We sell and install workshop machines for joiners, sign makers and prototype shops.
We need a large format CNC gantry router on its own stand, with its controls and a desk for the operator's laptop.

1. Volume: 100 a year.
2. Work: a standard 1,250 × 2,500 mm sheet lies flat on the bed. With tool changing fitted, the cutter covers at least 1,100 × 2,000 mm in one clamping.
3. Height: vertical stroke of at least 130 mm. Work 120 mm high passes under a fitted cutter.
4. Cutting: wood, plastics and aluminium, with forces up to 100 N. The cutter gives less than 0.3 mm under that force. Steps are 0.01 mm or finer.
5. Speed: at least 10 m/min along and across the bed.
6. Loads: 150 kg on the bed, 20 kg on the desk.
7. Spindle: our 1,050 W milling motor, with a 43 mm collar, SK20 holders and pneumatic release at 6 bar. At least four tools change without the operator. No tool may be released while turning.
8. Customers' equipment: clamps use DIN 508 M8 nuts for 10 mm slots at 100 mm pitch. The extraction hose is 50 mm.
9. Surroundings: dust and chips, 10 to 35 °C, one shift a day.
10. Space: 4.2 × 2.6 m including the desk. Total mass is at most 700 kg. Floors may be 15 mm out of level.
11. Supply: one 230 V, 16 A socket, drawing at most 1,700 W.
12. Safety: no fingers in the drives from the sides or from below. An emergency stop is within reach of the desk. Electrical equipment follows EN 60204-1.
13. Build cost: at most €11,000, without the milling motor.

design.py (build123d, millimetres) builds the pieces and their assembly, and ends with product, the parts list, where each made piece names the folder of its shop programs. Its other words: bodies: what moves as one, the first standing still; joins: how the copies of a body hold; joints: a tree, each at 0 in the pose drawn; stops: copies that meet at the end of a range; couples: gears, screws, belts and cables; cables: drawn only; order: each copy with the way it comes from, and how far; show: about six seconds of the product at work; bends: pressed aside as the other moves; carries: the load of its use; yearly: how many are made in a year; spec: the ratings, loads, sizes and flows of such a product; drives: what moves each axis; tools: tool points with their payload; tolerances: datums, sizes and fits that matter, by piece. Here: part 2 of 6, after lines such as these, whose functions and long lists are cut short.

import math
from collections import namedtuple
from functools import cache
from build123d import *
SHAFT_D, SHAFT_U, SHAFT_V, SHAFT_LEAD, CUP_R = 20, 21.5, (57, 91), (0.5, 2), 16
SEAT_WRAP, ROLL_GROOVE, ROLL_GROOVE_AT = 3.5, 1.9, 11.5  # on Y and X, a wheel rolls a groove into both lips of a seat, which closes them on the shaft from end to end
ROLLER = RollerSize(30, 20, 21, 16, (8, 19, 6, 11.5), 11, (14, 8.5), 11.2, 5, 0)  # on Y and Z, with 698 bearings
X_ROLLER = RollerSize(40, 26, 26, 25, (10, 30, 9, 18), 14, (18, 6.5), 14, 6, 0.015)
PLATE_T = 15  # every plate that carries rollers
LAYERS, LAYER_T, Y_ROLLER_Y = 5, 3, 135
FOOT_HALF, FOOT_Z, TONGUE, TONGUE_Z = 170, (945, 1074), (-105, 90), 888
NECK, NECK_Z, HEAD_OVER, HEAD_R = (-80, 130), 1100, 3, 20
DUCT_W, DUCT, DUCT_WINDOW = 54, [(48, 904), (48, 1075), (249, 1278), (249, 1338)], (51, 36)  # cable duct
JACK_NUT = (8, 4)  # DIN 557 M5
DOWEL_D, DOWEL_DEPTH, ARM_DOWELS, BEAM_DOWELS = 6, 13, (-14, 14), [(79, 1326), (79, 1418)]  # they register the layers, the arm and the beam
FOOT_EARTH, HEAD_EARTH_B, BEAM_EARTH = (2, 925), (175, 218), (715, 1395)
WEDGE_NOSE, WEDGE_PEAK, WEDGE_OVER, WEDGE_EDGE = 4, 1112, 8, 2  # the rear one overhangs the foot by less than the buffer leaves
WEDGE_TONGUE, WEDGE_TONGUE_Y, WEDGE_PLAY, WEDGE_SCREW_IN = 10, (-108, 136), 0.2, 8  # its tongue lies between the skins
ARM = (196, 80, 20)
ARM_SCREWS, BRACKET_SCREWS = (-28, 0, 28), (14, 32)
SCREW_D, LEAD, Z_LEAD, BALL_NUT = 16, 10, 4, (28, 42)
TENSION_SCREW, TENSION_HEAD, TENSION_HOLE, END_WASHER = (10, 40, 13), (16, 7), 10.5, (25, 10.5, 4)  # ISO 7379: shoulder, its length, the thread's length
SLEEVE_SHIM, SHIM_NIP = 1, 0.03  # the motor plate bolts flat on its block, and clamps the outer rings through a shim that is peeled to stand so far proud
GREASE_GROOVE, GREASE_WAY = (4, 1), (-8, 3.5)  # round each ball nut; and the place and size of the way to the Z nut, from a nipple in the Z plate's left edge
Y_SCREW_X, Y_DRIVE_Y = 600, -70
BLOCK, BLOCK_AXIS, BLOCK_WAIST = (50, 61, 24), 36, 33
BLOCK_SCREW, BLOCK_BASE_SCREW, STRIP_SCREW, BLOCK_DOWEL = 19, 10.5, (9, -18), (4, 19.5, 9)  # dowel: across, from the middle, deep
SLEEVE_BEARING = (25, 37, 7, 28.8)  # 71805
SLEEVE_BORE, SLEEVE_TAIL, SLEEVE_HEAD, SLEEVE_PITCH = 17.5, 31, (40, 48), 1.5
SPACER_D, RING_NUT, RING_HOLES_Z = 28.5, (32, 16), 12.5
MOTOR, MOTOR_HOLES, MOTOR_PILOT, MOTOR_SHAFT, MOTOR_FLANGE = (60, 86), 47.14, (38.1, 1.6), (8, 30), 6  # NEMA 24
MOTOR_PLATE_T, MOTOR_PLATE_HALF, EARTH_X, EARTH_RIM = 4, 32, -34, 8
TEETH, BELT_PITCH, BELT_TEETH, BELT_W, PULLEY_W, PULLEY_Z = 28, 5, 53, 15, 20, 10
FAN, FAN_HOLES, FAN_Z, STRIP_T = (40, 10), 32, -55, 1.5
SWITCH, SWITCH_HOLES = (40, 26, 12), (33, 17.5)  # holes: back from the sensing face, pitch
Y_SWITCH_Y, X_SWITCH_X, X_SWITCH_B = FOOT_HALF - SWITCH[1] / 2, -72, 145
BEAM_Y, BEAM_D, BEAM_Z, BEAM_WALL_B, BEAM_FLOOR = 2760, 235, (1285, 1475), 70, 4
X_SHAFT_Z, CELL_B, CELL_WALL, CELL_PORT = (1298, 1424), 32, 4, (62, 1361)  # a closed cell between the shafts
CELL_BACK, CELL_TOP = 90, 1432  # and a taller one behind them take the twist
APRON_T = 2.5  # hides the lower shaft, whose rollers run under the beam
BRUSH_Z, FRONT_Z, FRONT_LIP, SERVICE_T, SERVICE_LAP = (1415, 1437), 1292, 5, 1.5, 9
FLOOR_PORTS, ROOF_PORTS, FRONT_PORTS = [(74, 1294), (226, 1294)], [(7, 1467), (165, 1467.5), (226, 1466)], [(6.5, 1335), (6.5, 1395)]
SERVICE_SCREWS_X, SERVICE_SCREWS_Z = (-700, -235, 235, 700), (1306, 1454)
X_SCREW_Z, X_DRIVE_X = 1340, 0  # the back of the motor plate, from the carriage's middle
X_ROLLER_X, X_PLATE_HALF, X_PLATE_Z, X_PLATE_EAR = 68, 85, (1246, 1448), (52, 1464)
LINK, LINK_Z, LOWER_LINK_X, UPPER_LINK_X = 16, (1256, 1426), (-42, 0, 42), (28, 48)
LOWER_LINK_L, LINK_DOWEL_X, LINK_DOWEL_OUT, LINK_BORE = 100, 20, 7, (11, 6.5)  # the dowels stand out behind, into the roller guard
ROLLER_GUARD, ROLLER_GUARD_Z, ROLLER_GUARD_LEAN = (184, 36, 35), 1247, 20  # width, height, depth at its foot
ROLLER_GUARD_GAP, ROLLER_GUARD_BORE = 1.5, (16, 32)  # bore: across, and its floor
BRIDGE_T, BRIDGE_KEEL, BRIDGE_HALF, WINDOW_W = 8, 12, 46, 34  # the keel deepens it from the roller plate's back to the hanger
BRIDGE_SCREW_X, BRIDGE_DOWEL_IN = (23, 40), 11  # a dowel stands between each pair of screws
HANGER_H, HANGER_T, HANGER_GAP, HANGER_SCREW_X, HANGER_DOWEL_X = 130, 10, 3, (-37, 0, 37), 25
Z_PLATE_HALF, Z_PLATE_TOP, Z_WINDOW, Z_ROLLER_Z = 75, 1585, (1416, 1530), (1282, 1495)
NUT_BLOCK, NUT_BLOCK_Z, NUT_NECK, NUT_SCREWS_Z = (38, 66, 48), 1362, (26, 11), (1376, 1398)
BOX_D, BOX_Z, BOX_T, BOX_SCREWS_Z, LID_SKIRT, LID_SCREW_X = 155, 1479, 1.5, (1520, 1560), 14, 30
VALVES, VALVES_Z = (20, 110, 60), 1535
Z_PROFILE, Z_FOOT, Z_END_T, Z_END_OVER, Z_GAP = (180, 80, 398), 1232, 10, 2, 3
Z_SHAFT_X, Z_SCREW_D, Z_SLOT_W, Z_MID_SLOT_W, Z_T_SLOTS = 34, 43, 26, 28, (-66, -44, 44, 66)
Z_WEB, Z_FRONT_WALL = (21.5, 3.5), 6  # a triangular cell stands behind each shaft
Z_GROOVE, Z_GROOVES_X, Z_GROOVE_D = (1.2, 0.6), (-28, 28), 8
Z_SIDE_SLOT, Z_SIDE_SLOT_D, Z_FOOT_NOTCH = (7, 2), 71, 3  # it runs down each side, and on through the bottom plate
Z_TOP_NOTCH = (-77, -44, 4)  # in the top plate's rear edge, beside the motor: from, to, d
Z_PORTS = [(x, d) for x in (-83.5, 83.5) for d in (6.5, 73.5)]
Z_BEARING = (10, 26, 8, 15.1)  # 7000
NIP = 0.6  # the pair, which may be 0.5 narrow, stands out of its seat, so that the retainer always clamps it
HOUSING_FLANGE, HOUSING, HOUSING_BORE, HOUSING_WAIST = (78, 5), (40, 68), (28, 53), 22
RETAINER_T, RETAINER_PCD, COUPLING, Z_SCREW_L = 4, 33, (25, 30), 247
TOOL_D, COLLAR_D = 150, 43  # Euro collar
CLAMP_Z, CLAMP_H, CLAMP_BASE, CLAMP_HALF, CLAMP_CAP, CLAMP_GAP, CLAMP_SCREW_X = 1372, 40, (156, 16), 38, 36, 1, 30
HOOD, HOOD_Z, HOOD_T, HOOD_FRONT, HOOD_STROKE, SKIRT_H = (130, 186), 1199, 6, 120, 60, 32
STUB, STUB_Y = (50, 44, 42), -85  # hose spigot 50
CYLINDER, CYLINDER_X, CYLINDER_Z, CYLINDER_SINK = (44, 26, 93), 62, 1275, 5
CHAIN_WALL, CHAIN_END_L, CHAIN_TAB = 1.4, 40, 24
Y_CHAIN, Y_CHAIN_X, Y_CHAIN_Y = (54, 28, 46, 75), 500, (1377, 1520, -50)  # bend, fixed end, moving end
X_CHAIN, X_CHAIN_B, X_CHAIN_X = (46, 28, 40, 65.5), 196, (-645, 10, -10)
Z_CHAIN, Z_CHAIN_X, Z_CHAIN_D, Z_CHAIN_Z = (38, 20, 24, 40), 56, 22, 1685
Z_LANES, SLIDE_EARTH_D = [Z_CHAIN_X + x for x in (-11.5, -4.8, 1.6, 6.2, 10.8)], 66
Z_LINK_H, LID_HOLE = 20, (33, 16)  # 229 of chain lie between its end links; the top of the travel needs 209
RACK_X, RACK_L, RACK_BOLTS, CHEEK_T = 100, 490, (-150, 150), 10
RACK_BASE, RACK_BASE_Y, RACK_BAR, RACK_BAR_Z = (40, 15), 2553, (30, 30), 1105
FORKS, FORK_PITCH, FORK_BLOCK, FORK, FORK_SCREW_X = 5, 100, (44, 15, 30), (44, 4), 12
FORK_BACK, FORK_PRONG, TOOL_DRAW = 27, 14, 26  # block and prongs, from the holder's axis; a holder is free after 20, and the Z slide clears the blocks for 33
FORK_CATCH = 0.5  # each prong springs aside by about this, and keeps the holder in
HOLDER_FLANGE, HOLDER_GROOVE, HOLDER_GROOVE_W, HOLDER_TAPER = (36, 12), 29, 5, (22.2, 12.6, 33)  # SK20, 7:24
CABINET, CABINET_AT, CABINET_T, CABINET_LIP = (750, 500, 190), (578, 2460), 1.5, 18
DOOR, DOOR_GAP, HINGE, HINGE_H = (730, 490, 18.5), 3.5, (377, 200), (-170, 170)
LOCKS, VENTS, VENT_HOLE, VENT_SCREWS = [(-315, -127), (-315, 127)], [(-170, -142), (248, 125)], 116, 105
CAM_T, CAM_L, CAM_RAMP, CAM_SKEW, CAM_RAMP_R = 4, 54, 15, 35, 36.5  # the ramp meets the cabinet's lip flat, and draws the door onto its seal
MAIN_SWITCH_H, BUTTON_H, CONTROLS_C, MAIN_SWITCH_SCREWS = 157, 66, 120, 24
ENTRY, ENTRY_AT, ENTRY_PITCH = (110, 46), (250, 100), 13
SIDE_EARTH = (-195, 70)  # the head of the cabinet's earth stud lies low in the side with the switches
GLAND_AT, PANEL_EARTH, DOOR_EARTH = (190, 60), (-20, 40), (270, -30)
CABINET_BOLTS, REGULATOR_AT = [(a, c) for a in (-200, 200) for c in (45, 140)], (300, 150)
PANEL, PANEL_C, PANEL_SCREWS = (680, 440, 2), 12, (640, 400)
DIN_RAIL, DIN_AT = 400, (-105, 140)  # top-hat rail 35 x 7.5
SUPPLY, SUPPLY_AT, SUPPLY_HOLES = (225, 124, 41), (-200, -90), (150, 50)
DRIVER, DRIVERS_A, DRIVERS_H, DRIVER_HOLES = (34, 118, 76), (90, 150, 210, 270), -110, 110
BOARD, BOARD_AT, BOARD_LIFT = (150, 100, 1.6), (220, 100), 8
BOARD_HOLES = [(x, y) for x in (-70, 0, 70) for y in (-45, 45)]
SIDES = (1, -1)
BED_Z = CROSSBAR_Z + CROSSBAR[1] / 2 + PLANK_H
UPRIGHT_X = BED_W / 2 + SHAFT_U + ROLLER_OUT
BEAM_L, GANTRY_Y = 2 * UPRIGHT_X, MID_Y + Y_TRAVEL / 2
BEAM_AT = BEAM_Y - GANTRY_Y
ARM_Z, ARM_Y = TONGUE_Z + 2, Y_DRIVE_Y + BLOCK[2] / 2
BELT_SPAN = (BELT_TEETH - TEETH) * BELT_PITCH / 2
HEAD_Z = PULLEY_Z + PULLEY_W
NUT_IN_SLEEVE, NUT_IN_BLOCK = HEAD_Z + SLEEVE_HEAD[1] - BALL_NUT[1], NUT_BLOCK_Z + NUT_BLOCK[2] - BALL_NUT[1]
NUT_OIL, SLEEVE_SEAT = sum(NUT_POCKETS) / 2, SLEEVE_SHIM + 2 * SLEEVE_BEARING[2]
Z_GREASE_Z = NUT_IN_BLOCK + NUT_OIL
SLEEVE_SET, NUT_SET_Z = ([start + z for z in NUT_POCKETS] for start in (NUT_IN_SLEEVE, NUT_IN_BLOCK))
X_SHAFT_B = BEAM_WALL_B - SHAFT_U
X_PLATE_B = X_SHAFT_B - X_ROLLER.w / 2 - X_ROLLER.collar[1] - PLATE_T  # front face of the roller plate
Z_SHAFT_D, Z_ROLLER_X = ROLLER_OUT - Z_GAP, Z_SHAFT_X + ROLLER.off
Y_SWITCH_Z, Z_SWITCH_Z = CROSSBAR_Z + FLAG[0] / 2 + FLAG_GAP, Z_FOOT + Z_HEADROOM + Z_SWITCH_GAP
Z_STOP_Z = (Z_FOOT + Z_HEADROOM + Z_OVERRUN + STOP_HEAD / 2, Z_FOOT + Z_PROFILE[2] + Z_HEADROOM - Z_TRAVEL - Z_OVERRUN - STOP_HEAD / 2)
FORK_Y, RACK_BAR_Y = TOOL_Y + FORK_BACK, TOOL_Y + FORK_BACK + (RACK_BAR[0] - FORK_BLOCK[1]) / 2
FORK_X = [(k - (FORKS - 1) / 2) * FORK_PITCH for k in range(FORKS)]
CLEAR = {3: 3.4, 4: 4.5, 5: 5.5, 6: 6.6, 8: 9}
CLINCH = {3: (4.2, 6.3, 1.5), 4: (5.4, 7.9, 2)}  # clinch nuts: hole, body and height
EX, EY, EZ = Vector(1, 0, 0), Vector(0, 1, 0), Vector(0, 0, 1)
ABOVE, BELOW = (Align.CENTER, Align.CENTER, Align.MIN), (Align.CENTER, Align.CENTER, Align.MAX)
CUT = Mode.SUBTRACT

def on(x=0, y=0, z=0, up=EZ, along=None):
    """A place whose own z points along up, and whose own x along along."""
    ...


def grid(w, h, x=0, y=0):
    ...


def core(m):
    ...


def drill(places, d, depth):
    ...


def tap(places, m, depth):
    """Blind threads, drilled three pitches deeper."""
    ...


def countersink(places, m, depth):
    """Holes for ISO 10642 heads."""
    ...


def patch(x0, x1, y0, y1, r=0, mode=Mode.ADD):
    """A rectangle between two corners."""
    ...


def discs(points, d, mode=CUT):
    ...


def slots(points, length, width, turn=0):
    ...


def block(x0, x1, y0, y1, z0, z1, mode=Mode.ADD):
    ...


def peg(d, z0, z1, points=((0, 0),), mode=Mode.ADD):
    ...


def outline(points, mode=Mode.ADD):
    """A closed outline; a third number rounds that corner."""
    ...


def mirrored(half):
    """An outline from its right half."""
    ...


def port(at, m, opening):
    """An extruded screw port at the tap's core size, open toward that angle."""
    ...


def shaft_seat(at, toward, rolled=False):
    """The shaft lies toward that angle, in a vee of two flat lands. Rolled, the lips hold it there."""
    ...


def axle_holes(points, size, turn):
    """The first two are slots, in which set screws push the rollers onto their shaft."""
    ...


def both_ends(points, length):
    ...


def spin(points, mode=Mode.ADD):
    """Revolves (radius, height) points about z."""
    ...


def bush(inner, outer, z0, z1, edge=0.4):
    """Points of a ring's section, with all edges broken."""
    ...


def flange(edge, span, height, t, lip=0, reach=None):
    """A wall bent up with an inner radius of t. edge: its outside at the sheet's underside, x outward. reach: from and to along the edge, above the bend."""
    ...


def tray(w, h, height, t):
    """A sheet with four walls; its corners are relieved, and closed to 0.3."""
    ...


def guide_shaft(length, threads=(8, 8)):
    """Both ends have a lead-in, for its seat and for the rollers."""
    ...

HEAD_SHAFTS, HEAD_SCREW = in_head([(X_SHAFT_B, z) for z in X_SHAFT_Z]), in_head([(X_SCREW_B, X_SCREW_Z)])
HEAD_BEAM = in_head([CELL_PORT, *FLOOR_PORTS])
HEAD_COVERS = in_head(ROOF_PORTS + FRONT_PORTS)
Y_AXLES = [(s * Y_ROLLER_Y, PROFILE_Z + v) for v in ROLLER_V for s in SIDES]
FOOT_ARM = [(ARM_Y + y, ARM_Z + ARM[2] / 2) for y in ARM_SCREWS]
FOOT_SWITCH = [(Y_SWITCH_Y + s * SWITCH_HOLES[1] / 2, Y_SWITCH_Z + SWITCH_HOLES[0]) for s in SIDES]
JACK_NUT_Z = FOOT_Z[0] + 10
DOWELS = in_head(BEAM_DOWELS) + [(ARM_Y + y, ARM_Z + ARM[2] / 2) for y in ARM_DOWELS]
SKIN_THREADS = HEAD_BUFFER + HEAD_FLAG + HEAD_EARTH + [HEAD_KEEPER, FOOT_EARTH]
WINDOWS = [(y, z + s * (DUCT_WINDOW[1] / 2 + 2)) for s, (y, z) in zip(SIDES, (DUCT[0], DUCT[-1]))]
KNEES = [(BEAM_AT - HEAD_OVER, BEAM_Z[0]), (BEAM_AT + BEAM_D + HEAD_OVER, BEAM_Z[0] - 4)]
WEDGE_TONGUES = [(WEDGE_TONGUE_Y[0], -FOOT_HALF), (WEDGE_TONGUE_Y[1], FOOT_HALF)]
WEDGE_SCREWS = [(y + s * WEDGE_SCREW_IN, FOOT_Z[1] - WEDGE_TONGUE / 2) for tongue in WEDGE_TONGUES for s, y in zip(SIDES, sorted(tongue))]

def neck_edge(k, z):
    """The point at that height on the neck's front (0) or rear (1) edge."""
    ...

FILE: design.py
def upright_outline():
    (front, _), (rear, _) = KNEES
    top, shoulder = BEAM_Z[1] + HEAD_OVER, FOOT_Z[1]
    outline([(TONGUE[0], TONGUE_Z, 6), (TONGUE[1], TONGUE_Z, 6), (TONGUE[1] + 15, FOOT_Z[0], 6), (FOOT_HALF, FOOT_Z[0], 6), (FOOT_HALF, shoulder, 3), (NECK[1], shoulder, 4),
             (NECK[1], NECK_Z, 4), (*KNEES[1], 25), (rear, top, HEAD_R - 8), (front, top, HEAD_R - 10), (*KNEES[0], 25), (*neck_edge(0, shoulder), 4),
             (-FOOT_HALF, shoulder, 3), (-FOOT_HALF, FOOT_Z[0], 6), (TONGUE[0] - 15, FOOT_Z[0], 6)])
    discs(HEAD_SHAFTS + FOOT_ARM, CLEAR[8])
    discs(HEAD_SCREW, TENSION_HOLE)
    discs(HEAD_BEAM, CLEAR[6])
    discs(HEAD_COVERS, CLEAR[5])
    discs(DOWELS, DOWEL_D)
    axle_holes(Y_AXLES, ROLLER, 90)


def make_outer_skin():
    with BuildPart() as skin:
        with BuildSketch():
            upright_outline()
            discs(WEDGE_SCREWS, CLEAR[3])
            discs(FOOT_SWITCH, 3)
        extrude(amount=LAYER_T)
    return skin.part


def make_core_layer():
    """Three of these leave the cable duct and the wedges' pockets, and trap the square nuts of the rollers' set screws."""
    half = DUCT_W / 2
    lean = half * math.tan(math.atan2(DUCT[2][0] - DUCT[1][0], DUCT[2][1] - DUCT[1][1]) / 2)
    with BuildPart() as layer:
        with BuildSketch():
            upright_outline()
            outline([(y + s * half, z - s * lean * (0 < k < 3), 5) for s in SIDES for k, (y, z) in list(enumerate(DUCT))[::s]], CUT)
            for root, end in WEDGE_TONGUES:
                patch(root - math.copysign(WEDGE_PLAY, end), end, FOOT_Z[1] - WEDGE_TONGUE - WEDGE_PLAY, FOOT_Z[1], mode=CUT)
            discs(FOOT_SWITCH, CLEAR[3])
            discs(SKIN_THREADS, CLEAR[4])
            for y, z in Y_AXLES[:2]:
                patch(y - 2.7, y + 2.7, FOOT_Z[0], z, mode=CUT)
                patch(y - JACK_NUT[0] / 2 - 0.15, y + JACK_NUT[0] / 2 + 0.15, JACK_NUT_Z, JACK_NUT_Z + JACK_NUT[1] + 0.3, mode=CUT)
        extrude(amount=LAYER_T)
    return layer.part


def make_inner_skin():
    with BuildPart() as skin:
        with BuildSketch():
            upright_outline()
            discs(WEDGE_SCREWS, 3)
            discs(SKIN_THREADS, 4)
            with Locations(*WINDOWS):
                RectangleRounded(*DUCT_WINDOW, 5, mode=CUT)
        extrude(amount=LAYER_T)
    return skin.part


def lip_wedge(k, nose, heel):
    """The front (0) or rear (1) wedge; heel: the corners that fit the neck."""
    shoulder, peak = FOOT_Z[1], neck_edge(k, WEDGE_PEAK)
    tip = (nose, shoulder + WEDGE_NOSE)
    with BuildPart() as wedge:
        with BuildSketch():
            outline([(nose, shoulder), *heel, peak, tip])
        extrude(amount=PLATE_T / 2, both=True)
        fillet(wedge.edges().sort_by_distance((Vector(peak) + Vector(tip)) / 2)[:2], WEDGE_EDGE)
        with BuildSketch():
            patch(*WEDGE_TONGUES[k], shoulder - WEDGE_TONGUE, shoulder)
            discs(WEDGE_SCREWS[2 * k:2 * k + 2], CLEAR[3])
        extrude(amount=(PLATE_T - WEDGE_PLAY) / 2 - LAYER_T, both=True)
    return wedge.part


def make_lip_wedge():
    return lip_wedge(0, -FOOT_HALF, [(*neck_edge(0, FOOT_Z[1]), 5)])


def make_rear_lip_wedge():
    return lip_wedge(1, FOOT_HALF + WEDGE_OVER, [(NECK[1], FOOT_Z[1], 5), (NECK[1], NECK_Z, 5)])


ARM_BLOCK_X, ARM_BRACKET_X = Y_SCREW_X - UPRIGHT_X, 8 - ARM[0]


def make_drive_arm():
    """It runs from the upright at x = 0 toward -x."""
    length, width, t = ARM
    with BuildPart() as arm:
        block(-length, 0, -width / 2, width / 2, 0, t)
        tap([on(0, y, t / 2, EX) for y in ARM_SCREWS], 8, 17)
        drill([on(0, y, t / 2, EX) for y in ARM_DOWELS], DOWEL_D, DOWEL_DEPTH)
        drill([on(ARM_BLOCK_X + s * BLOCK_BASE_SCREW, 0, t) for s in SIDES], CLEAR[6], t)
        drill([on(ARM_BLOCK_X + s * BLOCK_DOWEL[1], 0, t) for s in SIDES], BLOCK_DOWEL[0], t)
        tap([on(ARM_BRACKET_X, y, t) for y in BRACKET_SCREWS], 4, 10)
    return arm.part


BRACKET_T, BRACKET_W, BRACKET_H = 2, 44, 27
BRACKET_REACH = UPRIGHT_X + ARM_BRACKET_X - Y_CHAIN_X - Y_CHAIN[1] / 2
BRACKET_Y = Y_CHAIN_Y[2] + CHAIN_END_L / 2
END_LINK_SCREWS, Y_LINK_SCREW_Z = (11, 29), 929


def make_chain_bracket():
    """Its leg stands at x = 0, its foot runs toward -x."""
    with BuildPart() as bracket:
        with BuildSketch():
            patch(-BRACKET_REACH - 8, -2 * BRACKET_T, -BRACKET_W / 2, BRACKET_W / 2)
            discs([(-BRACKET_REACH, BRACKET_Y - ARM_Y - y) for y in BRACKET_SCREWS], CLEAR[4])
        extrude(amount=BRACKET_T)
        flange(Pos(), BRACKET_W, BRACKET_H, BRACKET_T)
        drill([on(0, y - CHAIN_END_L / 2, Y_LINK_SCREW_Z - ARM_Z - ARM[2], EX) for y in END_LINK_SCREWS], CLINCH[4][0], BRACKET_T)
    return bracket.part


# Revolving-nut drive: z runs along the screw from the motor plate's back, x toward the motor

def make_bearing_block():
    w, h, t = BLOCK
    seat = SLEEVE_BEARING[1] / 2
    with BuildPart() as body:
        with BuildSketch():
            outline(mirrored([(w / 2, -BLOCK_AXIS), (w / 2, h - BLOCK_AXIS, 3)]))
        extrude(amount=-t)
        spin([(0, 0), (seat + 0.5, 0), (seat, -0.5), (seat, -SLEEVE_SEAT), (BLOCK_WAIST / 2, -SLEEVE_SEAT), (BLOCK_WAIST / 2, -t), (0, -t)], CUT)
        tap([on(x, y) for x, y in grid(2 * BLOCK_SCREW, 2 * BLOCK_SCREW)], 5, 10)
        tap([on(s * BLOCK_BASE_SCREW, -BLOCK_AXIS, -t / 2, -EY) for s in SIDES], 6, 12)
        drill([on(s * BLOCK_DOWEL[1], -BLOCK_AXIS, -t / 2, -EY) for s in SIDES], BLOCK_DOWEL[0], BLOCK_DOWEL[2])
        tap([on(s * w / 2, k * STRIP_SCREW[0], STRIP_SCREW[1], s * EX) for s in SIDES for k in SIDES], 3, 7.5)
    return body.part


def make_nut_sleeve():
    r, bore, nut = SLEEVE_BEARING[0] / 2, SLEEVE_BORE / 2, BALL_NUT[0] / 2
    head, end = SLEEVE_HEAD[0] / 2, HEAD_Z + SLEEVE_HEAD[1]
    with BuildPart() as sleeve:
        spin([(bore, -SLEEVE_TAIL), (r - 1, -SLEEVE_TAIL), (r, 1 - SLEEVE_TAIL), (r, HEAD_Z), (head - 0.5, HEAD_Z), (head, HEAD_Z + 0.5), (head, end - 1), (head - 1, end),
              (nut + 0.5, end), (nut, end - 0.5), (nut, end - BALL_NUT[1]), (bore, end - BALL_NUT[1])])
        drill([on(head, 0, z, EX) for z in SLEEVE_SET], 4, head - nut + 1)
        drill([on(head, 0, NUT_IN_SLEEVE + NUT_OIL, EX)], 6, head - nut + 1)
    return sleeve.part


def make_sleeve_spacer():
    with BuildPart() as ring:
        spin(bush(SLEEVE_BEARING[0] + 0.1, SPACER_D, -SLEEVE_SHIM, PULLEY_Z, 0.3))
    return ring.part


def make_ring_nut():
    """M25 x 1.5, with a nose for the inner ring, two holes for a hook spanner and a locking screw."""
    r, (d, h) = SLEEVE_BEARING[0] / 2, RING_NUT
    with BuildPart() as nut:
        spin([(r, 0), (SPACER_D / 2, 0), (SPACER_D / 2, 1), (d / 2, 1), (d / 2, h - 0.5), (d / 2 - 0.5, h), (r, h)])
        drill([on(s * d / 2, 0, RING_HOLES_Z, s * EX) for s in SIDES], 2.5, 1.6)
        drill([on(0, d / 2, RING_HOLES_Z, EY)], 3, d / 2 - r + 1)
    return nut.part


def make_motor_plate():
    """The motor slides in its slots to tension the belt; the earth end tapers, and so passes clear of the leads in the beam."""
    half = [(EARTH_X - EARTH_RIM, EARTH_RIM), (-BLOCK[0] / 2 - 1, MOTOR_PLATE_HALF), (BELT_SPAN + MOTOR_PLATE_HALF + 1, MOTOR_PLATE_HALF)]
    with BuildPart() as plate:
        with BuildSketch():
            outline([(x, s * y, 5) for s in SIDES for x, y in half[::s]])
            discs([(0, 0)], BLOCK_WAIST)
            discs(grid(2 * BLOCK_SCREW, 2 * BLOCK_SCREW), CLEAR[5])
            slots([(BELT_SPAN, 0)], MOTOR_PILOT[0] + 3.3, MOTOR_PILOT[0] + 0.3)
            slots(grid(MOTOR_HOLES, MOTOR_HOLES, BELT_SPAN), CLEAR[5] + 3, CLEAR[5])
            discs([(EARTH_X, 0)], 4)
        extrude(amount=MOTOR_PLATE_T)
    return plate.part


def make_fan_strip():
    """x runs along the screw."""
    with BuildPart() as strip:
        with BuildSketch():
            patch(FAN_Z - FAN[0] / 2 - 2, STRIP_SCREW[1] + 6, -FAN[0] / 2 - 1, FAN[0] / 2 + 1, 3)
            discs([(FAN_Z, 0)], FAN[0] - 4)
            discs([(STRIP_SCREW[1], s * STRIP_SCREW[0]) for s in SIDES] + grid(FAN_HOLES, FAN_HOLES, FAN_Z), CLEAR[3])
        extrude(amount=STRIP_T)
    return strip.part


# Beam: x runs back from the front face, y is the height above the floor, z across the bed

BEAM_BACK = BEAM_D - SERVICE_T


def beam_section(rolled):
    low, floor, wall = BEAM_Z[0], BEAM_Z[0] + BEAM_FLOOR, BEAM_WALL_B
    lip = SERVICE_SCREWS_Z[0] + SERVICE_LAP / 2 + 2
    (under, over), front, back, cup = X_SHAFT_Z, CELL_B + CELL_WALL, wall - CELL_WALL, SHAFT_D / 2 + CELL_WALL
    with BuildSketch() as section:
        outline([(CELL_B, low, 0.8), (CELL_B + APRON_T, low, 0.8), (CELL_B + APRON_T, under - SEAT_WRAP, 0.5), (wall, under - SEAT_WRAP), (wall, over + SEAT_WRAP), (CELL_B, over + SEAT_WRAP, 1.5)])
        outline([(front, under + cup, 2), (back - 10, under + cup, 4), (back, under + 3, 1.5), (back, over - 3, 1.5), (back - 10, over - cup, 4), (front, over - cup, 2)], CUT)
        shaft_seat((X_SHAFT_B, under), 90, rolled)
        shaft_seat((X_SHAFT_B, over), 270, rolled)
        patch(CELL_PORT[0], back + 1, CELL_PORT[1] - 4, CELL_PORT[1] + 4)
        port(CELL_PORT, 6, 180)
        outline([(back, low, 1.5), (BEAM_D, low, 10), (BEAM_D, lip - 13), (BEAM_BACK, lip - 13), (BEAM_BACK, lip, 1), (BEAM_BACK - 4, lip, 1), (BEAM_BACK - 4, floor, 5),
                 (CELL_BACK, floor, 3), (CELL_BACK, CELL_TOP, 6), (back, CELL_TOP, 3)])
        patch(wall, CELL_BACK - CELL_WALL, floor, CELL_TOP - CELL_WALL, 2, CUT)
        for b, z in BEAM_DOWELS:
            patch(b, CELL_BACK - 1, z - 4, z + 4)
            port((b, z), 6, 180)
        for (b, z), opening in zip(FLOOR_PORTS, (45, 135)):
            patch(b - 4.5, b + 4.5, floor - 1, z)
            port((b, z), 6, opening)
    return section.sketch


def make_beam(rolled=True):
    with BuildPart() as beam:
        extrude(beam_section(rolled), BEAM_L / 2, both=True)
        drill(both_ends([(y - BEAM_AT, z) for y, z in HEAD_BEAM], BEAM_L), 6, 17)
        drill(both_ends(BEAM_DOWELS, BEAM_L), DOWEL_D, DOWEL_DEPTH)
        drill([on(CELL_BACK, BEAM_EARTH[1], BEAM_EARTH[0], EX)], 4, CELL_WALL)
        drill([on(BEAM_BACK, SERVICE_SCREWS_Z[0], x, EX) for x in SERVICE_SCREWS_X], 4, 4)
        drill([on(X_CHAIN_B + s * 19, BEAM_Z[0], X_CHAIN_X[1] + CHAIN_TAB / 2, -EY) for s in SIDES], 3, BEAM_FLOOR)
    return beam.part


def beam_roof_section():
    top, lip = BEAM_Z[1], SERVICE_SCREWS_Z[1] - SERVICE_LAP / 2 - 2
    with BuildSketch() as section:
        outline([(0, BRUSH_Z[1], 1), (0, top, 8), (BEAM_D, top, 10), (BEAM_D, lip + 13), (BEAM_BACK, lip + 13), (BEAM_BACK, lip, 1), (BEAM_BACK - 4, lip, 1),
                 (BEAM_BACK - 4, top - 3, 5), (3, top - 3, 5), (3, BRUSH_Z[1], 1)])
        for (b, z), opening in zip(ROOF_PORTS, (315, 270, 225)):
            patch(b - 3, b + 3, z, top - 2.5)
            port((b, z), 5, opening)
    return section.sketch


def make_beam_roof():
    with BuildPart() as roof:
        extrude(beam_roof_section(), BEAM_L / 2, both=True)
        drill(both_ends(ROOF_PORTS, BEAM_L), 5, 12)
        drill([on(BEAM_BACK, SERVICE_SCREWS_Z[1], x, EX) for x in SERVICE_SCREWS_X], 4, 4)
    return roof.part


def beam_front_section():
    with BuildSketch() as section:
        outline([(0, BRUSH_Z[0], 1), (0, FRONT_Z, 3.5), (FRONT_LIP, FRONT_Z, 1), (FRONT_LIP, FRONT_Z + 2.5, 1), (2.5, FRONT_Z + 2.5, 1), (2.5, BRUSH_Z[0], 1)])
        for at in FRONT_PORTS:
            port(at, 5, 0)
    return section.sketch


def make_beam_front():
    with BuildPart() as front:
        extrude(beam_front_section(), BEAM_L / 2, both=True)
        drill(both_ends(FRONT_PORTS, BEAM_L), 5, 12)
    return front.part


def make_service_cover():
    low, high = SERVICE_SCREWS_Z
    with BuildPart() as cover:
        with BuildSketch():
            RectangleRounded(BEAM_L - 1, high - low + SERVICE_LAP + 3.4, 2)
            discs([(x, s * (high - low) / 2) for x in SERVICE_SCREWS_X for s in SIDES], CLEAR[4])
        extrude(amount=SERVICE_T)
    return cover.part


def make_x_shaft():
    return guide_shaft(BEAM_L)


# Carriage: in its plates x runs across the bed, y is the height above the floor, and z points forward

X_AXLES = [(s * X_ROLLER_X, z) for z in (X_SHAFT_Z[0] - X_ROLLER.off, X_SHAFT_Z[1] + X_ROLLER.off) for s in SIDES]
Z_AXLES = [(s * Z_ROLLER_X, z) for s in SIDES for z in Z_ROLLER_Z]
Z_STOPS, PLATE_EARTH = [(s * Z_ROLLER_X, z) for s in SIDES for z in Z_STOP_Z], [(-45, 1560), (45, 1560)]
LINK_SCREWS = [(x, LINK_Z[0]) for x in LOWER_LINK_X] + [(s * x, LINK_Z[1]) for s in SIDES for x in UPPER_LINK_X]
LINK_DOWELS, ROLLER_GUARD_SCREW = [(s * LINK_DOWEL_X, LINK_Z[0]) for s in SIDES], (0, X_AXLES[0][1])
HANGER_B, HANGER_TOP, X_BLOCK_X = CELL_BACK + HANGER_GAP + HANGER_T / 2, X_PLATE_Z[1] - BRIDGE_KEEL, X_DRIVE_X - BLOCK[2] / 2
BRIDGE_SCREWS = [(s * x, X_PLATE_B + PLATE_T / 2) for s in SIDES for x in BRIDGE_SCREW_X]
BRIDGE_DOWELS = [(s * sum(BRIDGE_SCREW_X) / 2, X_PLATE_B + PLATE_T / 2) for s in SIDES]
HANGER_SCREWS, HANGER_DOWELS = [(x, HANGER_B) for x in HANGER_SCREW_X], [(s * HANGER_DOWEL_X, HANGER_B) for s in SIDES]


def make_roller_plate():
    """The lower rollers are set by screws in its bottom edge."""
    (low, top), (ear, ear_top) = X_PLATE_Z, X_PLATE_EAR
    with BuildPart() as plate:
        with BuildSketch():
            outline(mirrored([(X_PLATE_HALF, low, 6), (X_PLATE_HALF, ear_top, 6), (ear, ear_top, 6), (ear, top, 4.5), (WINDOW_W / 2, top, 1), (WINDOW_W / 2, Z_WINDOW[0], 6)]))
            axle_holes(X_AXLES, X_ROLLER, 90)
            discs(LINK_SCREWS, CLEAR[6])
            discs(LINK_DOWELS, DOWEL_D)
            discs([ROLLER_GUARD_SCREW], 8)
        extrude(amount=PLATE_T)
        drill([on(x, z, 0, -EZ) for x, z in LINK_SCREWS], *LINK_BORE)
        drill([on(x, low, PLATE_T / 2, -EY) for x, _ in X_AXLES[:2]], 6, X_AXLES[0][1] - low)
        tap([on(x, top, PLATE_T / 2, EY) for x, _ in BRIDGE_SCREWS], 5, 13.5)
        drill([on(x, top, PLATE_T / 2, EY) for x, _ in BRIDGE_DOWELS], DOWEL_D, DOWEL_DEPTH)
    return plate.part


ROLLER_POCKET = (X_ROLLER.d + 2 * ROLLER_GUARD_GAP, X_ROLLER.collar[1] + X_ROLLER.w + ROLLER_GUARD_GAP)
GUARD_DOWEL_HOLE = (DOWEL_D + 0.1, LINK_DOWEL_OUT + 2)


def make_roller_guard():
    """It houses the lower X rollers, under the beam; the roller plate's back is z = 0. A key reaches the rollers' screws through it."""
    (w, h, depth), low, (bore, floor) = ROLLER_GUARD, ROLLER_GUARD_Z, ROLLER_GUARD_BORE
    back = depth + h * math.tan(math.radians(ROLLER_GUARD_LEAN))
    with BuildPart() as guard:
        with BuildSketch(Plane.YZ):
            outline([(low, 0), (low + h, 0), (low + h, -back), (low, -depth)])
        extrude(amount=w / 2, both=True)
        drill([on(x, z) for x, z in X_AXLES[:2]], *ROLLER_POCKET)
        drill([on(x, z) for x, z in X_AXLES[:2]], bore, back)
        drill([on(*ROLLER_GUARD_SCREW)], CLEAR[8], back)
        drill([on(*ROLLER_GUARD_SCREW, -floor)], bore, back)
        drill([on(x, z) for x, z in LINK_DOWELS], *GUARD_DOWEL_HOLE)
    return guard.part


GREASE_PORT = on(-Z_PLATE_HALF, Z_GREASE_Z, PLATE_T / 2, -EX)


def make_z_plate():
    half, t = Z_PLATE_HALF, PLATE_T
    with BuildPart() as plate:
        with BuildSketch():
            outline(mirrored([(half, X_PLATE_Z[0], 6), (half, Z_PLATE_TOP, 2)]))
            patch(-WINDOW_W / 2, WINDOW_W / 2, *Z_WINDOW, 6, CUT)
            axle_holes(Z_AXLES, ROLLER, 0)
            discs(LINK_DOWELS, DOWEL_D)
            discs(LINK_SCREWS + Z_STOPS, 6)
        extrude(amount=t)
        countersink([on(0, z, 0, -EZ) for z in NUT_SCREWS_Z], 6, t)
        tap([on(s * SWITCH_HOLES[1] / 2, Z_SWITCH_Z + SWITCH_HOLES[0], t) for s in SIDES], 3, 9.5)
        drill([on(half, z, t / 2, EX) for z in Z_ROLLER_Z], 6, half - Z_ROLLER_X)
        tap([on(x, z, 0, -EZ) for x, z in PLATE_EARTH], 4, 8)
        drill([GREASE_PORT], 6, 10)
        drill([GREASE_PORT], core(6), half + GREASE_WAY[0] + GREASE_WAY[1] / 2)
        drill([on(GREASE_WAY[0], Z_GREASE_Z, t)], GREASE_WAY[1], t / 2)
        tap([on(s * half, z, t / 2, s * EX) for s in SIDES for z in BOX_SCREWS_Z] + [on(s * LID_SCREW_X, Z_PLATE_TOP, t / 2, EY) for s in SIDES], 4, 10)
    return plate.part


def link(holes, length, dowels=()):
    with BuildPart() as bar:
        Box(length, LINK, LINK, align=ABOVE)
        drill([on(x, 0, LINK) for x in holes], CLEAR[6], LINK)
        for x, _ in dowels:
            drill([on(x, 0, LINK)], DOWEL_D, LINK)
    return bar.part


UPPER_LINK_PITCH = UPPER_LINK_X[1] - UPPER_LINK_X[0]


def make_lower_link():
    return link(LOWER_LINK_X, LOWER_LINK_L, LINK_DOWELS)


def make_upper_link():
    return link([s * UPPER_LINK_PITCH / 2 for s in SIDES], UPPER_LINK_PITCH + 14)


BRIDGE_SWITCH = [(X_SWITCH_X + s * SWITCH_HOLES[1] / 2, X_SWITCH_B - SWITCH_HOLES[0]) for s in SIDES]
BRIDGE_CHAIN = [(X_CHAIN_X[2] + x, X_CHAIN_B) for x in END_LINK_SCREWS]
KEEL_B = (X_PLATE_B + PLATE_T, HANGER_B + HANGER_T / 2)

def make_bridge():
    """It lies on the roller plate's top edge at z = 0, with its keel against the plate's back; y runs back from the beam's front face."""
    half, notch, tab, back = BRIDGE_HALF, WINDOW_W / 2, X_SWITCH_X - SWITCH[1] / 2, X_CHAIN_B + X_CHAIN[0] / 2 - 2
    with BuildPart() as plate:
        with BuildSketch():
            outline([(notch, X_PLATE_B, 2), (half, X_PLATE_B, 2), (half, 120, 8), (half - 15, 150, 8), (half - 15, back, 4), (-half + 30, back, 4), (-half + 30, 136, 8), (tab, 136, 4), (tab, 104, 4),
                     (-half, 104, 6), (-half, X_PLATE_B, 2), (-notch, X_PLATE_B, 2), (-notch, 62, 6), (notch, 62, 6)])
            discs(BRIDGE_SWITCH, 3)
            discs(BRIDGE_CHAIN, 4)
            discs(BRIDGE_SCREWS, CLEAR[5])
            discs(BRIDGE_DOWELS + HANGER_DOWELS, DOWEL_D)
        extrude(amount=BRIDGE_KEEL, both=True)
        split(bisect_by=Plane.XY.offset(BRIDGE_T), keep=Keep.BOTTOM)
        for start, end in ((X_PLATE_B, KEEL_B[0]), (KEEL_B[1], back)):
            block(tab, half, start, end, -BRIDGE_KEEL, 0, CUT)
        countersink([on(x, b, BRIDGE_T) for x, b in HANGER_SCREWS], 5, BRIDGE_T + BRIDGE_KEEL)
    return plate.part


def make_hanger():
    """Of steel, as the drive's thrust twists it."""
    with BuildPart() as plate:
        block(-BRIDGE_HALF, BRIDGE_HALF, HANGER_TOP - HANGER_H, HANGER_TOP, 0, HANGER_T)
        countersink([on(X_BLOCK_X, X_SCREW_Z + s * BLOCK_BASE_SCREW, HANGER_T) for s in SIDES], 6, HANGER_T)
        drill([on(X_BLOCK_X, X_SCREW_Z + s * BLOCK_DOWEL[1], HANGER_T) for s in SIDES], BLOCK_DOWEL[0], HANGER_T)
        tap([on(x, HANGER_TOP, HANGER_T / 2, EY) for x, _ in HANGER_SCREWS], 5, 12)
        drill([on(x, HANGER_TOP, HANGER_T / 2, EY) for x, _ in HANGER_DOWELS], DOWEL_D, DOWEL_DEPTH)
    return plate.part


NUT_AXIS, NUT_LEAD_HOLE = -Z_GAP - Z_SCREW_D, (8, -12)


def make_z_nut_block():
    """Its neck bears on the Z plate at y = 0."""
    (w, depth, h), (neck, step), r = NUT_BLOCK, NUT_NECK, BALL_NUT[0] / 2
    with BuildPart() as body:
        with BuildSketch():
            outline(mirrored([(neck / 2, 0), (neck / 2, -step - 6, 12), (w / 2, -step - 18, 12), (w / 2, -depth, 4)]))
        extrude(amount=h)
        peg(2 * r, h - BALL_NUT[1], h, [(0, NUT_AXIS)], CUT)
        peg(SCREW_D + 4, 0, h, [(0, NUT_AXIS)], CUT)
        with Locations((0, NUT_AXIS, h)):
            Cone(r, r + 0.5, 0.5, align=BELOW, mode=CUT)
        drill([on(*NUT_LEAD_HOLE, h)], 5.5, h)
        tap([on(0, 0, z - NUT_BLOCK_Z, EY) for z in NUT_SCREWS_Z], 6, 17)
        drill([on(0, -depth, z - NUT_BLOCK_Z, -EY) for z in NUT_SET_Z], 4, depth + NUT_AXIS - r + 1)
        drill([on(GREASE_WAY[0], 0, Z_GREASE_Z - NUT_BLOCK_Z, EY)], GREASE_WAY[1], -NUT_AXIS - r / 2)
    return body.part


BOX_HALF, BOX_H = Z_PLATE_HALF + BOX_T, Z_PLATE_TOP - 1.5 - BOX_Z
VALVE_SCREWS_Y, BOX_TERMINALS = (50, 120), (-25, 95)


def make_box():
    """y runs back from the Z plate's front face, whose edges its side walls grip."""
    t, start = BOX_T, PLATE_T + 0.5
    span = BOX_D - 3 * t - start
    with BuildPart() as box:
        block(2 * t - BOX_HALF, BOX_HALF - 2 * t, start, BOX_D - 2 * t, 0, t)
        for s in SIDES:
            ends = sorted((s * (-start - span / 2), s * (span / 2 + 2 * t - 0.3)))
            flange(on(s * BOX_HALF, start + span / 2, 0, EZ, s * EX), span, BOX_H, t, reach=ends)
        flange(on(0, BOX_D, 0, EZ, EY), 2 * BOX_HALF - 6 * t, BOX_H, t, reach=(t + 0.3 - BOX_HALF, BOX_HALF - t - 0.3))
        drill([on(s * BOX_HALF, PLATE_T / 2, z - BOX_Z, s * EX) for s in SIDES for z in BOX_SCREWS_Z], CLEAR[4], t)
        drill([on(BOX_HALF, y, VALVES_Z - BOX_Z, EX) for y in VALVE_SCREWS_Y], CLEAR[4], t)
        drill([on(BOX_HALF, sum(VALVE_SCREWS_Y) / 2, VALVES_Z - BOX_Z, EX)], 44, t)
        drill([on(BOX_TERMINALS[0] + s * 30, BOX_TERMINALS[1], t) for s in SIDES], CLINCH[3][0], t)
        drill([on(BOX_HALF, PLATE_T / 2, Z_ROLLER_Z[1] - BOX_Z, EX)], CLEAR[6], t)  # for the roller's set screw
    return box.part


LID_CHAIN_Y = 2 * Z_CHAIN[3] - Z_CHAIN_D - Z_GAP


def make_box_lid():
    """It lies upside down: its top is at z = 0, and x is turned round."""
    t, half, back = BOX_T, BOX_HALF + BOX_T + 0.3, BOX_D + BOX_T + 0.3
    h = Z_CHAIN[1]
    with BuildPart() as lid:
        with BuildSketch():
            patch(2 * t - half, half - 2 * t, 0, back - 2 * t)
            discs([(s * LID_SCREW_X, PLATE_T / 2) for s in SIDES], CLEAR[4])
            with Locations((-Z_CHAIN_X, LID_CHAIN_Y)):
                RectangleRounded(*LID_HOLE, 3, mode=CUT)
            discs([(-Z_CHAIN_X + s * 10, LID_CHAIN_Y + h / 2 + 8) for s in SIDES], CLINCH[3][0])
        extrude(amount=t)
        for s in SIDES:
            flange(on(s * half, back / 2 - 1.5 * t, 0, EZ, s * EX), back - 3 * t, LID_SKIRT, t)
        flange(on(0, back, 0, EZ, EY), 2 * half - 6 * t, LID_SKIRT, t)
    return lid.part


# Z unit: x across the bed, y = -d

Z_SHAFTS = [(s * Z_SHAFT_X, -Z_SHAFT_D) for s in SIDES]
Z_CORNERS = [(x, -d) for x, d in Z_PORTS]


def side_slots(half, d, width, deep):
    with Locations(*[(s * half, -d) for s in SIDES]):
        Rectangle(2 * deep, width, mode=CUT)


def z_profile_section():
    w, depth, _ = Z_PROFILE
    inner, outer, front = Z_ROLLER_X - Z_SLOT_W / 2, Z_ROLLER_X + Z_SLOT_W / 2, 3 - depth
    (web, t), (groove, deep), lip, neck, rail = Z_WEB, Z_GROOVE, Z_SHAFT_X + 3, -Z_SHAFT_D - 15, 12 - depth
    heel = lip + neck - rail
    strut = [(web, -Z_SHAFT_D), (lip, -Z_SHAFT_D), (lip, neck), (heel, rail), (heel, -depth), (web, -depth)]
    void = [(web + t, neck, 2), (lip - 5, neck, 2), (heel - 5, rail, 1.5), (lip - 1, rail, 1), (lip - 1, Z_FRONT_WALL - depth, 1), (web + t, Z_FRONT_WALL - depth, 1)]
    with BuildSketch() as section:
        discs(Z_SHAFTS, SHAFT_D + 7, Mode.ADD)
        patch(-Z_SHAFT_X - 3, Z_SHAFT_X + 3, 0, -depth, mode=Mode.INTERSECT)
        outline(mirrored([(w / 2, -depth, 3), (w / 2, 0, 3), (outer, 0), (outer, -4), (w / 2 - 3, -4), (w / 2 - 3, front)]))
        patch(-web, web, -depth, Z_FRONT_WALL - depth)
        for s, shaft in zip(SIDES, Z_SHAFTS):
            patch(s * Z_MID_SLOT_W / 2, s * inner, 0, -4)
            outline([(s * x, *rest) for x, *rest in strut])
            outline([(s * x, *rest) for x, *rest in void], CUT)
            shaft_seat(shaft, 90 + 90 * s)
        for x in Z_GROOVES_X:
            patch(x - groove / 2, x + groove / 2, -deep, 0, mode=CUT)
        for x in Z_T_SLOTS:  # for M6 nuts
            patch(x - 3.3, x + 3.3, -depth, front, mode=CUT)
            patch(x - 5.2, x + 5.2, front, front + 6.6, mode=CUT)
        with Locations(*[(s * (w / 2 - Z_SIDE_SLOT[1] - 1.5), -Z_SIDE_SLOT_D) for s in SIDES]):
            Rectangle(3, Z_SIDE_SLOT[0] + 6)
        for x, y in Z_CORNERS:
            patch(x, math.copysign(w / 2 - 2, x), y, -2 if y > -depth / 2 else 2 - depth)
            port((x, y), 5, math.degrees(math.atan2(math.copysign(1, -depth / 2 - y), math.copysign(1, -x))))
        side_slots(w / 2, Z_GROOVE_D, groove, deep)
        side_slots(w / 2, Z_SIDE_SLOT_D, *Z_SIDE_SLOT)
    return section.sketch


def make_z_profile():
    _, depth, length = Z_PROFILE
    with BuildPart() as profile:
        extrude(z_profile_section(), length / 2, both=True)
        drill(both_ends(Z_CORNERS, length), 5, 12)
        drill([on(0, -depth, z - Z_FOOT - length / 2, -EY) for z in NUT_SET_Z], 9, Z_FRONT_WALL)  # for the nut's set screws
    return profile.part


def make_z_shaft():
    return guide_shaft(Z_PROFILE[2], (6, 8))


def z_end_outline():
    w, depth, _ = Z_PROFILE
    patch(-w / 2 - Z_END_OVER, w / 2 + Z_END_OVER, Z_END_OVER, -depth - Z_END_OVER, 4)
    discs(Z_CORNERS, CLEAR[5])


Z_CHAIN_SCREWS = [(Z_CHAIN_X + s * 10, Z_CHAIN[1] / 2 + 8 - Z_CHAIN_D) for s in SIDES]
SLIDE_EARTH = (Z_LANES[-1], -SLIDE_EARTH_D)


def make_z_top_plate():
    with BuildPart() as plate:
        with BuildSketch():
            z_end_outline()
            patch(*Z_TOP_NOTCH[:2], Z_END_OVER, -Z_TOP_NOTCH[2], mode=CUT)
            discs([(0, -Z_SCREW_D)], HOUSING[0] + 0.3)
            discs(grid(MOTOR_HOLES, MOTOR_HOLES, 0, -Z_SCREW_D), 5)
            discs(Z_CHAIN_SCREWS, 3)
            discs([SLIDE_EARTH], 4)
        extrude(amount=Z_END_T)
        countersink([on(x, y, Z_END_T) for x, y in Z_SHAFTS], 6, Z_END_T)
    return plate.part


def make_z_bottom_plate():
    with BuildPart() as plate:
        with BuildSketch():
            z_end_outline()
            side_slots(Z_PROFILE[0] / 2 + Z_END_OVER, Z_SIDE_SLOT_D, Z_SIDE_SLOT[0], Z_FOOT_NOTCH)
            discs(Z_SHAFTS, CLEAR[8])
        extrude(amount=Z_END_T)
    return plate.part


RETAINER_SCREWS = [(RETAINER_PCD / 2 * math.cos(a), RETAINER_PCD / 2 * math.sin(a)) for a in map(math.radians, range(30, 360, 60))]


def make_z_housing():
    """Its flange lies on the top plate at z = 0 and centres the motor."""
    (flange_d, t), (d, length), (bore, deep) = HOUSING_FLANGE, HOUSING, HOUSING_BORE
    seat, shoulder, pilot = Z_BEARING[1] / 2, 2 * Z_BEARING[2] - length, MOTOR_PILOT[0] / 2 + 0.05
    end = NIP - length
    with BuildPart() as housing:
        spin([(seat + 0.5, end), (d / 2 - 0.5, end), (d / 2, end + 0.5), (d / 2, 0), (flange_d / 2, 0), (flange_d / 2, t), (pilot + 0.4, t), (pilot, t - 0.4), (pilot, t - 2),
              (bore / 2, t - 2), (bore / 2, t - deep), (HOUSING_WAIST / 2, t - deep), (HOUSING_WAIST / 2, shoulder), (seat, shoulder), (seat, end + 0.5)])
        drill([on(x, y, t) for x, y in grid(MOTOR_HOLES, MOTOR_HOLES)], CLEAR[5], t)
        tap([on(x, y, end, -EZ) for x, y in RETAINER_SCREWS], 3, 7.5)
        drill([on(0, d / 2, z, EY) for z in (-18, -36)], 7, (d - bore) / 2 + 1)  # for the coupling's key
    return housing.part


def make_bearing_retainer():
    with BuildPart() as ring:
        with BuildSketch():
            Circle(HOUSING[0] / 2)
            discs([(0, 0)], HOUSING_WAIST)
            discs(RETAINER_SCREWS, CLEAR[3])
        extrude(amount=RETAINER_T)
    return ring.part


CLAMP_BACK = TOOL_D - Z_PROFILE[1]


def make_clamp_base():
    """The spindle's axis is z; the back bears on the Z profile."""
    (w, t), split_y = CLAMP_BASE, CLAMP_GAP / 2
    with BuildPart() as base:
        with BuildSketch():
            outline(mirrored([(CLAMP_HALF, split_y), (CLAMP_HALF, 24, 10), (CLAMP_HALF - 9, 35, 10), (CLAMP_HALF - 9, CLAMP_BACK - t, 8.5), (w / 2, CLAMP_BACK - t, 3), (w / 2, CLAMP_BACK)]))
            discs([(0, 0)], COLLAR_D)
        extrude(amount=CLAMP_H)
        drill([on(x, CLAMP_BACK - t, CLAMP_H / 2, -EY) for x in Z_T_SLOTS], CLEAR[6], t)
        tap([on(s * CLAMP_SCREW_X, split_y, CLAMP_H / 2, -EY) for s in SIDES], 6, 17)
    return base.part


CAP_EAR = 20


def make_clamp_cap():
    with BuildPart() as cap:
        with BuildSketch():
            outline(mirrored([(CLAMP_HALF, -CLAMP_GAP / 2), (CLAMP_HALF, -CAP_EAR, 2), (22, -CAP_EAR, 6.5), (14, -CLAMP_CAP + 4, 12)]))
            discs([(0, 0)], COLLAR_D)
        extrude(amount=CLAMP_H)
        drill([on(s * CLAMP_SCREW_X, -CAP_EAR, CLAMP_H / 2, -EY) for s in SIDES], CLEAR[6], CAP_EAR)
    return cap.part


ROD_Y = CLAMP_BACK - CYLINDER[1] / 2
HOOD_SCREWS = [(CYLINDER_X + s * 6, ROD_Y) for s in SIDES]


def make_hood_plate():
    """The spindle's axis is z."""
    half, back = HOOD[0] / 2, HOOD[1] - HOOD_FRONT
    with BuildPart() as plate:
        with BuildSketch():
            outline([(half, -HOOD_FRONT, 50), (half, ROD_Y - 16, 5), (CYLINDER_X + 22, ROD_Y - 16, 5), (CYLINDER_X + 22, back, 5), (-half, back, 20), (-half, -HOOD_FRONT, 50)])
            discs([(0, 0)], 52)
            discs([(0, STUB_Y)], STUB[0] - 2.9)
        extrude(amount=HOOD_T)
        countersink([on(x, y, 0, -EZ) for x, y in HOOD_SCREWS], 4, HOOD_T)
    return plate.part


def make_hood_stub():
    """z = 0 lies on the hood plate."""
    outer, inner, h = STUB[0] / 2, STUB[1] / 2, STUB[2]
    with BuildPart() as stub:
        spin([(inner, -HOOD_T), (outer - 1.9, -HOOD_T), (outer - 1.5, 0.4 - HOOD_T), (outer - 1.5, 0), (outer, 0), (outer, h - 1), (outer - 1, h), (inner, h)])
    return stub.part


# Tool rack

RACK_BASE_SCREWS = [(RACK_BASE_Y + s * 12, BED_Z + RACK_BASE[1] / 2) for s in SIDES]
RACK_BAR_SCREWS = [(RACK_BAR_Y + s * 8, RACK_BAR_Z + RACK_BAR[1] / 2) for s in SIDES]


def make_rack_base():
    w, h = RACK_BASE
    with BuildPart() as bar:
        Box(RACK_L, w, h, align=ABOVE)
        countersink([on(x, 0, h) for x in RACK_BOLTS], 8, h)
        tap([on(s * RACK_L / 2, y - RACK_BASE_Y, h / 2, s * EX) for s in SIDES for y, _ in RACK_BASE_SCREWS], 5, 12)
    return bar.part


def make_rack_bar():
    w, h = RACK_BAR
    with BuildPart() as bar:
        Box(RACK_L, w, h, align=ABOVE)
        tap([on(x + s * FORK_SCREW_X, FORK_Y - RACK_BAR_Y, h) for x in FORK_X for s in SIDES], 5, 13)
        tap([on(s * RACK_L / 2, y - RACK_BAR_Y, h / 2, s * EX) for s in SIDES for y, _ in RACK_BAR_SCREWS], 5, 12)
    return bar.part


def make_rack_cheek():
    """x runs back from the base bar's middle, y up from the bed."""
    lean, top, foot = RACK_BAR_Y - RACK_BASE_Y, RACK_BAR_Z + RACK_BAR[1] - BED_Z, RACK_BASE[0] / 2
    with BuildPart() as cheek:
        with BuildSketch():
            outline([(-foot, 0), (foot + 12, 0), (lean + 18, top - 26, 8), (lean + 18, top, 3), (lean - 24, top, 8), (-foot, RACK_BASE[1] + 2, 6)])
            discs([(y - RACK_BASE_Y, z - BED_Z) for y, z in RACK_BASE_SCREWS + RACK_BAR_SCREWS], CLEAR[5])
        extrude(amount=CHEEK_T)
    return cheek.part


def make_fork_block():
    with BuildPart() as post:
        Box(*FORK_BLOCK, align=ABOVE)
        drill([on(s * FORK_SCREW_X, 0, FORK_BLOCK[2]) for s in SIDES], CLEAR[5], FORK_BLOCK[2])
    return post.part


def make_fork():
    """The holder's axis is z; its groove snaps in from the front."""
    (w, t), back, half = FORK, FORK_BACK, HOLDER_GROOVE / 2 + 0.15
    with BuildPart() as fork:
        with BuildSketch():
            outline(mirrored([(w / 2, back + FORK_BLOCK[1] / 2, 3), (w / 2, -FORK_PRONG, 2), (half + 3, -FORK_PRONG, 1), (HOLDER_GROOVE / 2 - FORK_CATCH, -3.5)]))
            discs([(0, 0)], 2 * half)
            discs([(s * FORK_SCREW_X, back) for s in SIDES], CLEAR[5])
        extrude(amount=t)
    return fork.part


# Cabinet: x = a, y = h, z = c

CABINET_SIDE, CABINET_TOP = CABINET[0] / 2, CABINET[1] / 2
DOOR_C = CABINET[2] + DOOR_GAP + DOOR[2]
PANEL_TOP = PANEL_C + PANEL[2]


def make_cabinet():
    """Back and sides; roof and floor are welded on."""
    t = CABINET_T
    with BuildPart() as shell:
        block(2 * t - CABINET_SIDE, CABINET_SIDE - 2 * t, t - CABINET_TOP, CABINET_TOP - t, 0, t)
        for turn in (0, 180):
            flange(Rot(Z=turn) * Pos(CABINET_SIDE, 0), CABINET[1] - 2 * t, CABINET[2], t, CABINET_LIP)
        drill([on(-CABINET_SIDE, MAIN_SWITCH_H, CONTROLS_C, -EX)], 12, t)
        drill([on(-CABINET_SIDE, MAIN_SWITCH_H + s * MAIN_SWITCH_SCREWS, CONTROLS_C + s * MAIN_SWITCH_SCREWS, -EX) for s in SIDES], CLEAR[4], t)
        drill([on(-CABINET_SIDE, BUTTON_H, CONTROLS_C, -EX)], 22.3, t)
        drill([on(-CABINET_SIDE, *SIDE_EARTH, -EX)], 4, t)
        drill([on(CABINET_SIDE, *GLAND_AT, EX)], 16.2, t)
        drill([on(a, h, t) for a, h in grid(*PANEL_SCREWS)], 7.1, t)  # for pressed-in standoffs
        drill([on(REGULATOR_AT[0] + s * 14, REGULATOR_AT[1], t) for s in SIDES], CLEAR[4], t)
    return shell.part


def cabinet_end():
    """Its outside lies at z = 0, and y = c."""
    t, front = CABINET_T, CABINET[2] - 2 * CABINET_T
    with BuildSketch(mode=Mode.PRIVATE) as plate:
        outline(mirrored([(CABINET_SIDE, 0, 2 * t), (CABINET_SIDE, front)]))
    extrude(plate.sketch, t)
    flange(on(0, CABINET[2], 0, EZ, EY), CABINET[0] - 2 * CABINET_LIP - 0.6, CABINET_LIP, t)


def make_cabinet_roof():
    with BuildPart() as roof:
        cabinet_end()
        with BuildSketch(), Locations(ENTRY_AT):
            RectangleRounded(*ENTRY, 5)
        extrude(amount=CABINET_T, mode=CUT)
    return roof.part


def make_cabinet_floor():
    with BuildPart() as floor:
        cabinet_end()
        drill([on(a, c, CABINET_T) for a, c in CABINET_BOLTS], CLEAR[6], CABINET_T)
    return floor.part


def make_door():
    """Its outside lies at z = 0, and x is turned round."""
    with BuildPart() as door:
        tray(*DOOR, CABINET_T)
        with BuildSketch():
            discs([(-a, h) for a, h in LOCKS], 19.2, Mode.ADD)
            discs([(-DOOR_EARTH[0], DOOR_EARTH[1])], 4, Mode.ADD)
            discs([(-a, h) for a, h in VENTS], VENT_HOLE, Mode.ADD)
            discs([p for a, h in VENTS for p in grid(VENT_SCREWS, VENT_SCREWS, -a, h)], CLEAR[4], Mode.ADD)
        extrude(amount=CABINET_T, mode=CUT)
    return door.part


RAMP_LINE = Rot(Z=90 - CAM_SKEW) * Pos(0, CAM_RAMP_R, CAM_T)


def make_lock_cam():
    with BuildPart() as cam:
        with BuildSketch():
            patch(-CAM_L, 10, -9, 9, 3)
            Rectangle(8.2, 8.2, mode=CUT)
        extrude(amount=CAM_T)
        split(bisect_by=Plane(RAMP_LINE * Rot(X=-CAM_RAMP)), keep=Keep.BOTTOM)
    return cam.part


PANEL_RAIL = [(DIN_AT[0] + s * (DIN_RAIL / 2 - 8), DIN_AT[1]) for s in SIDES]
PANEL_DRIVERS = [(a, DRIVERS_H + s * DRIVER_HOLES / 2) for a in DRIVERS_A for s in SIDES]
PANEL_BOARD = [(BOARD_AT[0] + x, BOARD_AT[1] + y) for x, y in BOARD_HOLES]


def make_panel():
    with BuildPart() as panel:
        with BuildSketch():
            RectangleRounded(*PANEL[:2], 8)
            discs(grid(*PANEL_SCREWS), CLEAR[5])
            discs(grid(*SUPPLY_HOLES, *SUPPLY_AT), CLEAR[4])
            discs(PANEL_BOARD, 4.2)
            discs(PANEL_RAIL + PANEL_DRIVERS, CLINCH[4][0])
            discs([PANEL_EARTH], 4)
        extrude(amount=PANEL[2])
    return panel.part


def make_control_board():
    with BuildPart() as board:
        with BuildSketch():
            Rectangle(*BOARD[:2])
            discs(BOARD_HOLES, 3.2)
        extrude(amount=BOARD[2])
    return board.part


# Bought parts

HEADS = {  # across and high
    "ISO4762": {4: (7, 4), 5: (8.5, 5), 6: (10, 6), 8: (13, 8)},
    "ISO7380": {3: (5.7, 1.65), 4: (7.6, 2.2), 5: (9.5, 2.75), 6: (10.5, 3.3), 8: (14, 4.4)},
    "ISO4017": {6: (10, 4), 8: (13, 5.3)},
    "ISO4032": {5: (8, 4.7), 6: (10, 5.2), 8: (13, 6.8), 10: (16, 8.4), 12: (18, 10.8)},
    "ISO10511": {4: (7, 5), 6: (10, 7), 8: (13, 9.2)},
    "TAPPING": {4.2: (8, 3.5)}}
STANDOFF_D, WASHER_T = {3: 4.2, 5: 7.1}, 1.6


def hexagon(flats, z0, z1, mode=Mode.ADD):
    with BuildSketch(Plane.XY.offset(z0), mode=Mode.PRIVATE) as shape:
        RegularPolygon(flats / 2, 6, major_radius=False)
    extrude(shape.sketch, z1 - z0, mode=mode)


@cache
def make_standard(name):
    norm, size = name.split()
    m, length = [*map(float, size.lstrip("M").split("x")), 0][:2]
    d, h = HEADS.get(norm, {}).get(m, (0, 0))
    r = m / 2
    with BuildPart() as part:
        if norm in ("ISO2338", "STUD"):
            peg(m, 0, length)
        elif norm == "ISO7089":
            peg(2 * m, 0, WASHER_T)
            peg(m + 0.4, 0, WASHER_T, mode=CUT)
        elif norm == "CLINCH":
            hole, body, high = CLINCH[m]
            spin([(r, -0.9), (hole / 2, -0.9), (hole / 2, 0), (body / 2, 0), (body / 2, high), (r, high)])
        elif norm == "GLAND":
            spin([(5, -8), (r, -8), (r, 0), (7.6, 0), (7.6, 5.5), (10.6, 5.5), (10.6, 19), (7.6, 25), (4.4, 25), (4.4, 7), (5, 7)])
            hexagon(19, 0, 3.5)
            peg(10, 0, 3.5, mode=CUT)
        elif norm == "ISO10511":
            hexagon(d, 0, 0.74 * h)
            peg(0.94 * d, 0, h)
            peg(m, 0, h, mode=CUT)
        elif norm in ("ISO4032", "STANDOFF"):
            hexagon(d, 0, h) if d else peg(STANDOFF_D[m], 0, length)
            peg(m, 0, h or length, mode=CUT)
        elif norm == "ISO4017":
            hexagon(d, 0, h)
            peg(m, -length, 0)
        else:
            head = {"ISO4762": [(r, 0), (d / 2, 0), (d / 2, 0.9 * h), (0.45 * d, h)], "ISO10642": [(r, -0.62 * m), (1.12 * m, 0)], "ISO4026": [(r, 0)]}
            spin([(0, -length), (r, -length), *head.get(norm, [(r, 0), (d / 2, 0), (d / 2, 0.15 * h), (0.42 * d, 0.55 * h), (0.22 * d if m < 4 else 0.25 * d, h)]), (0, h)])
            hexagon(m * (0.8 if norm == "ISO4762" else 0.5), h - 0.4 * m, h, CUT)
    return part.part
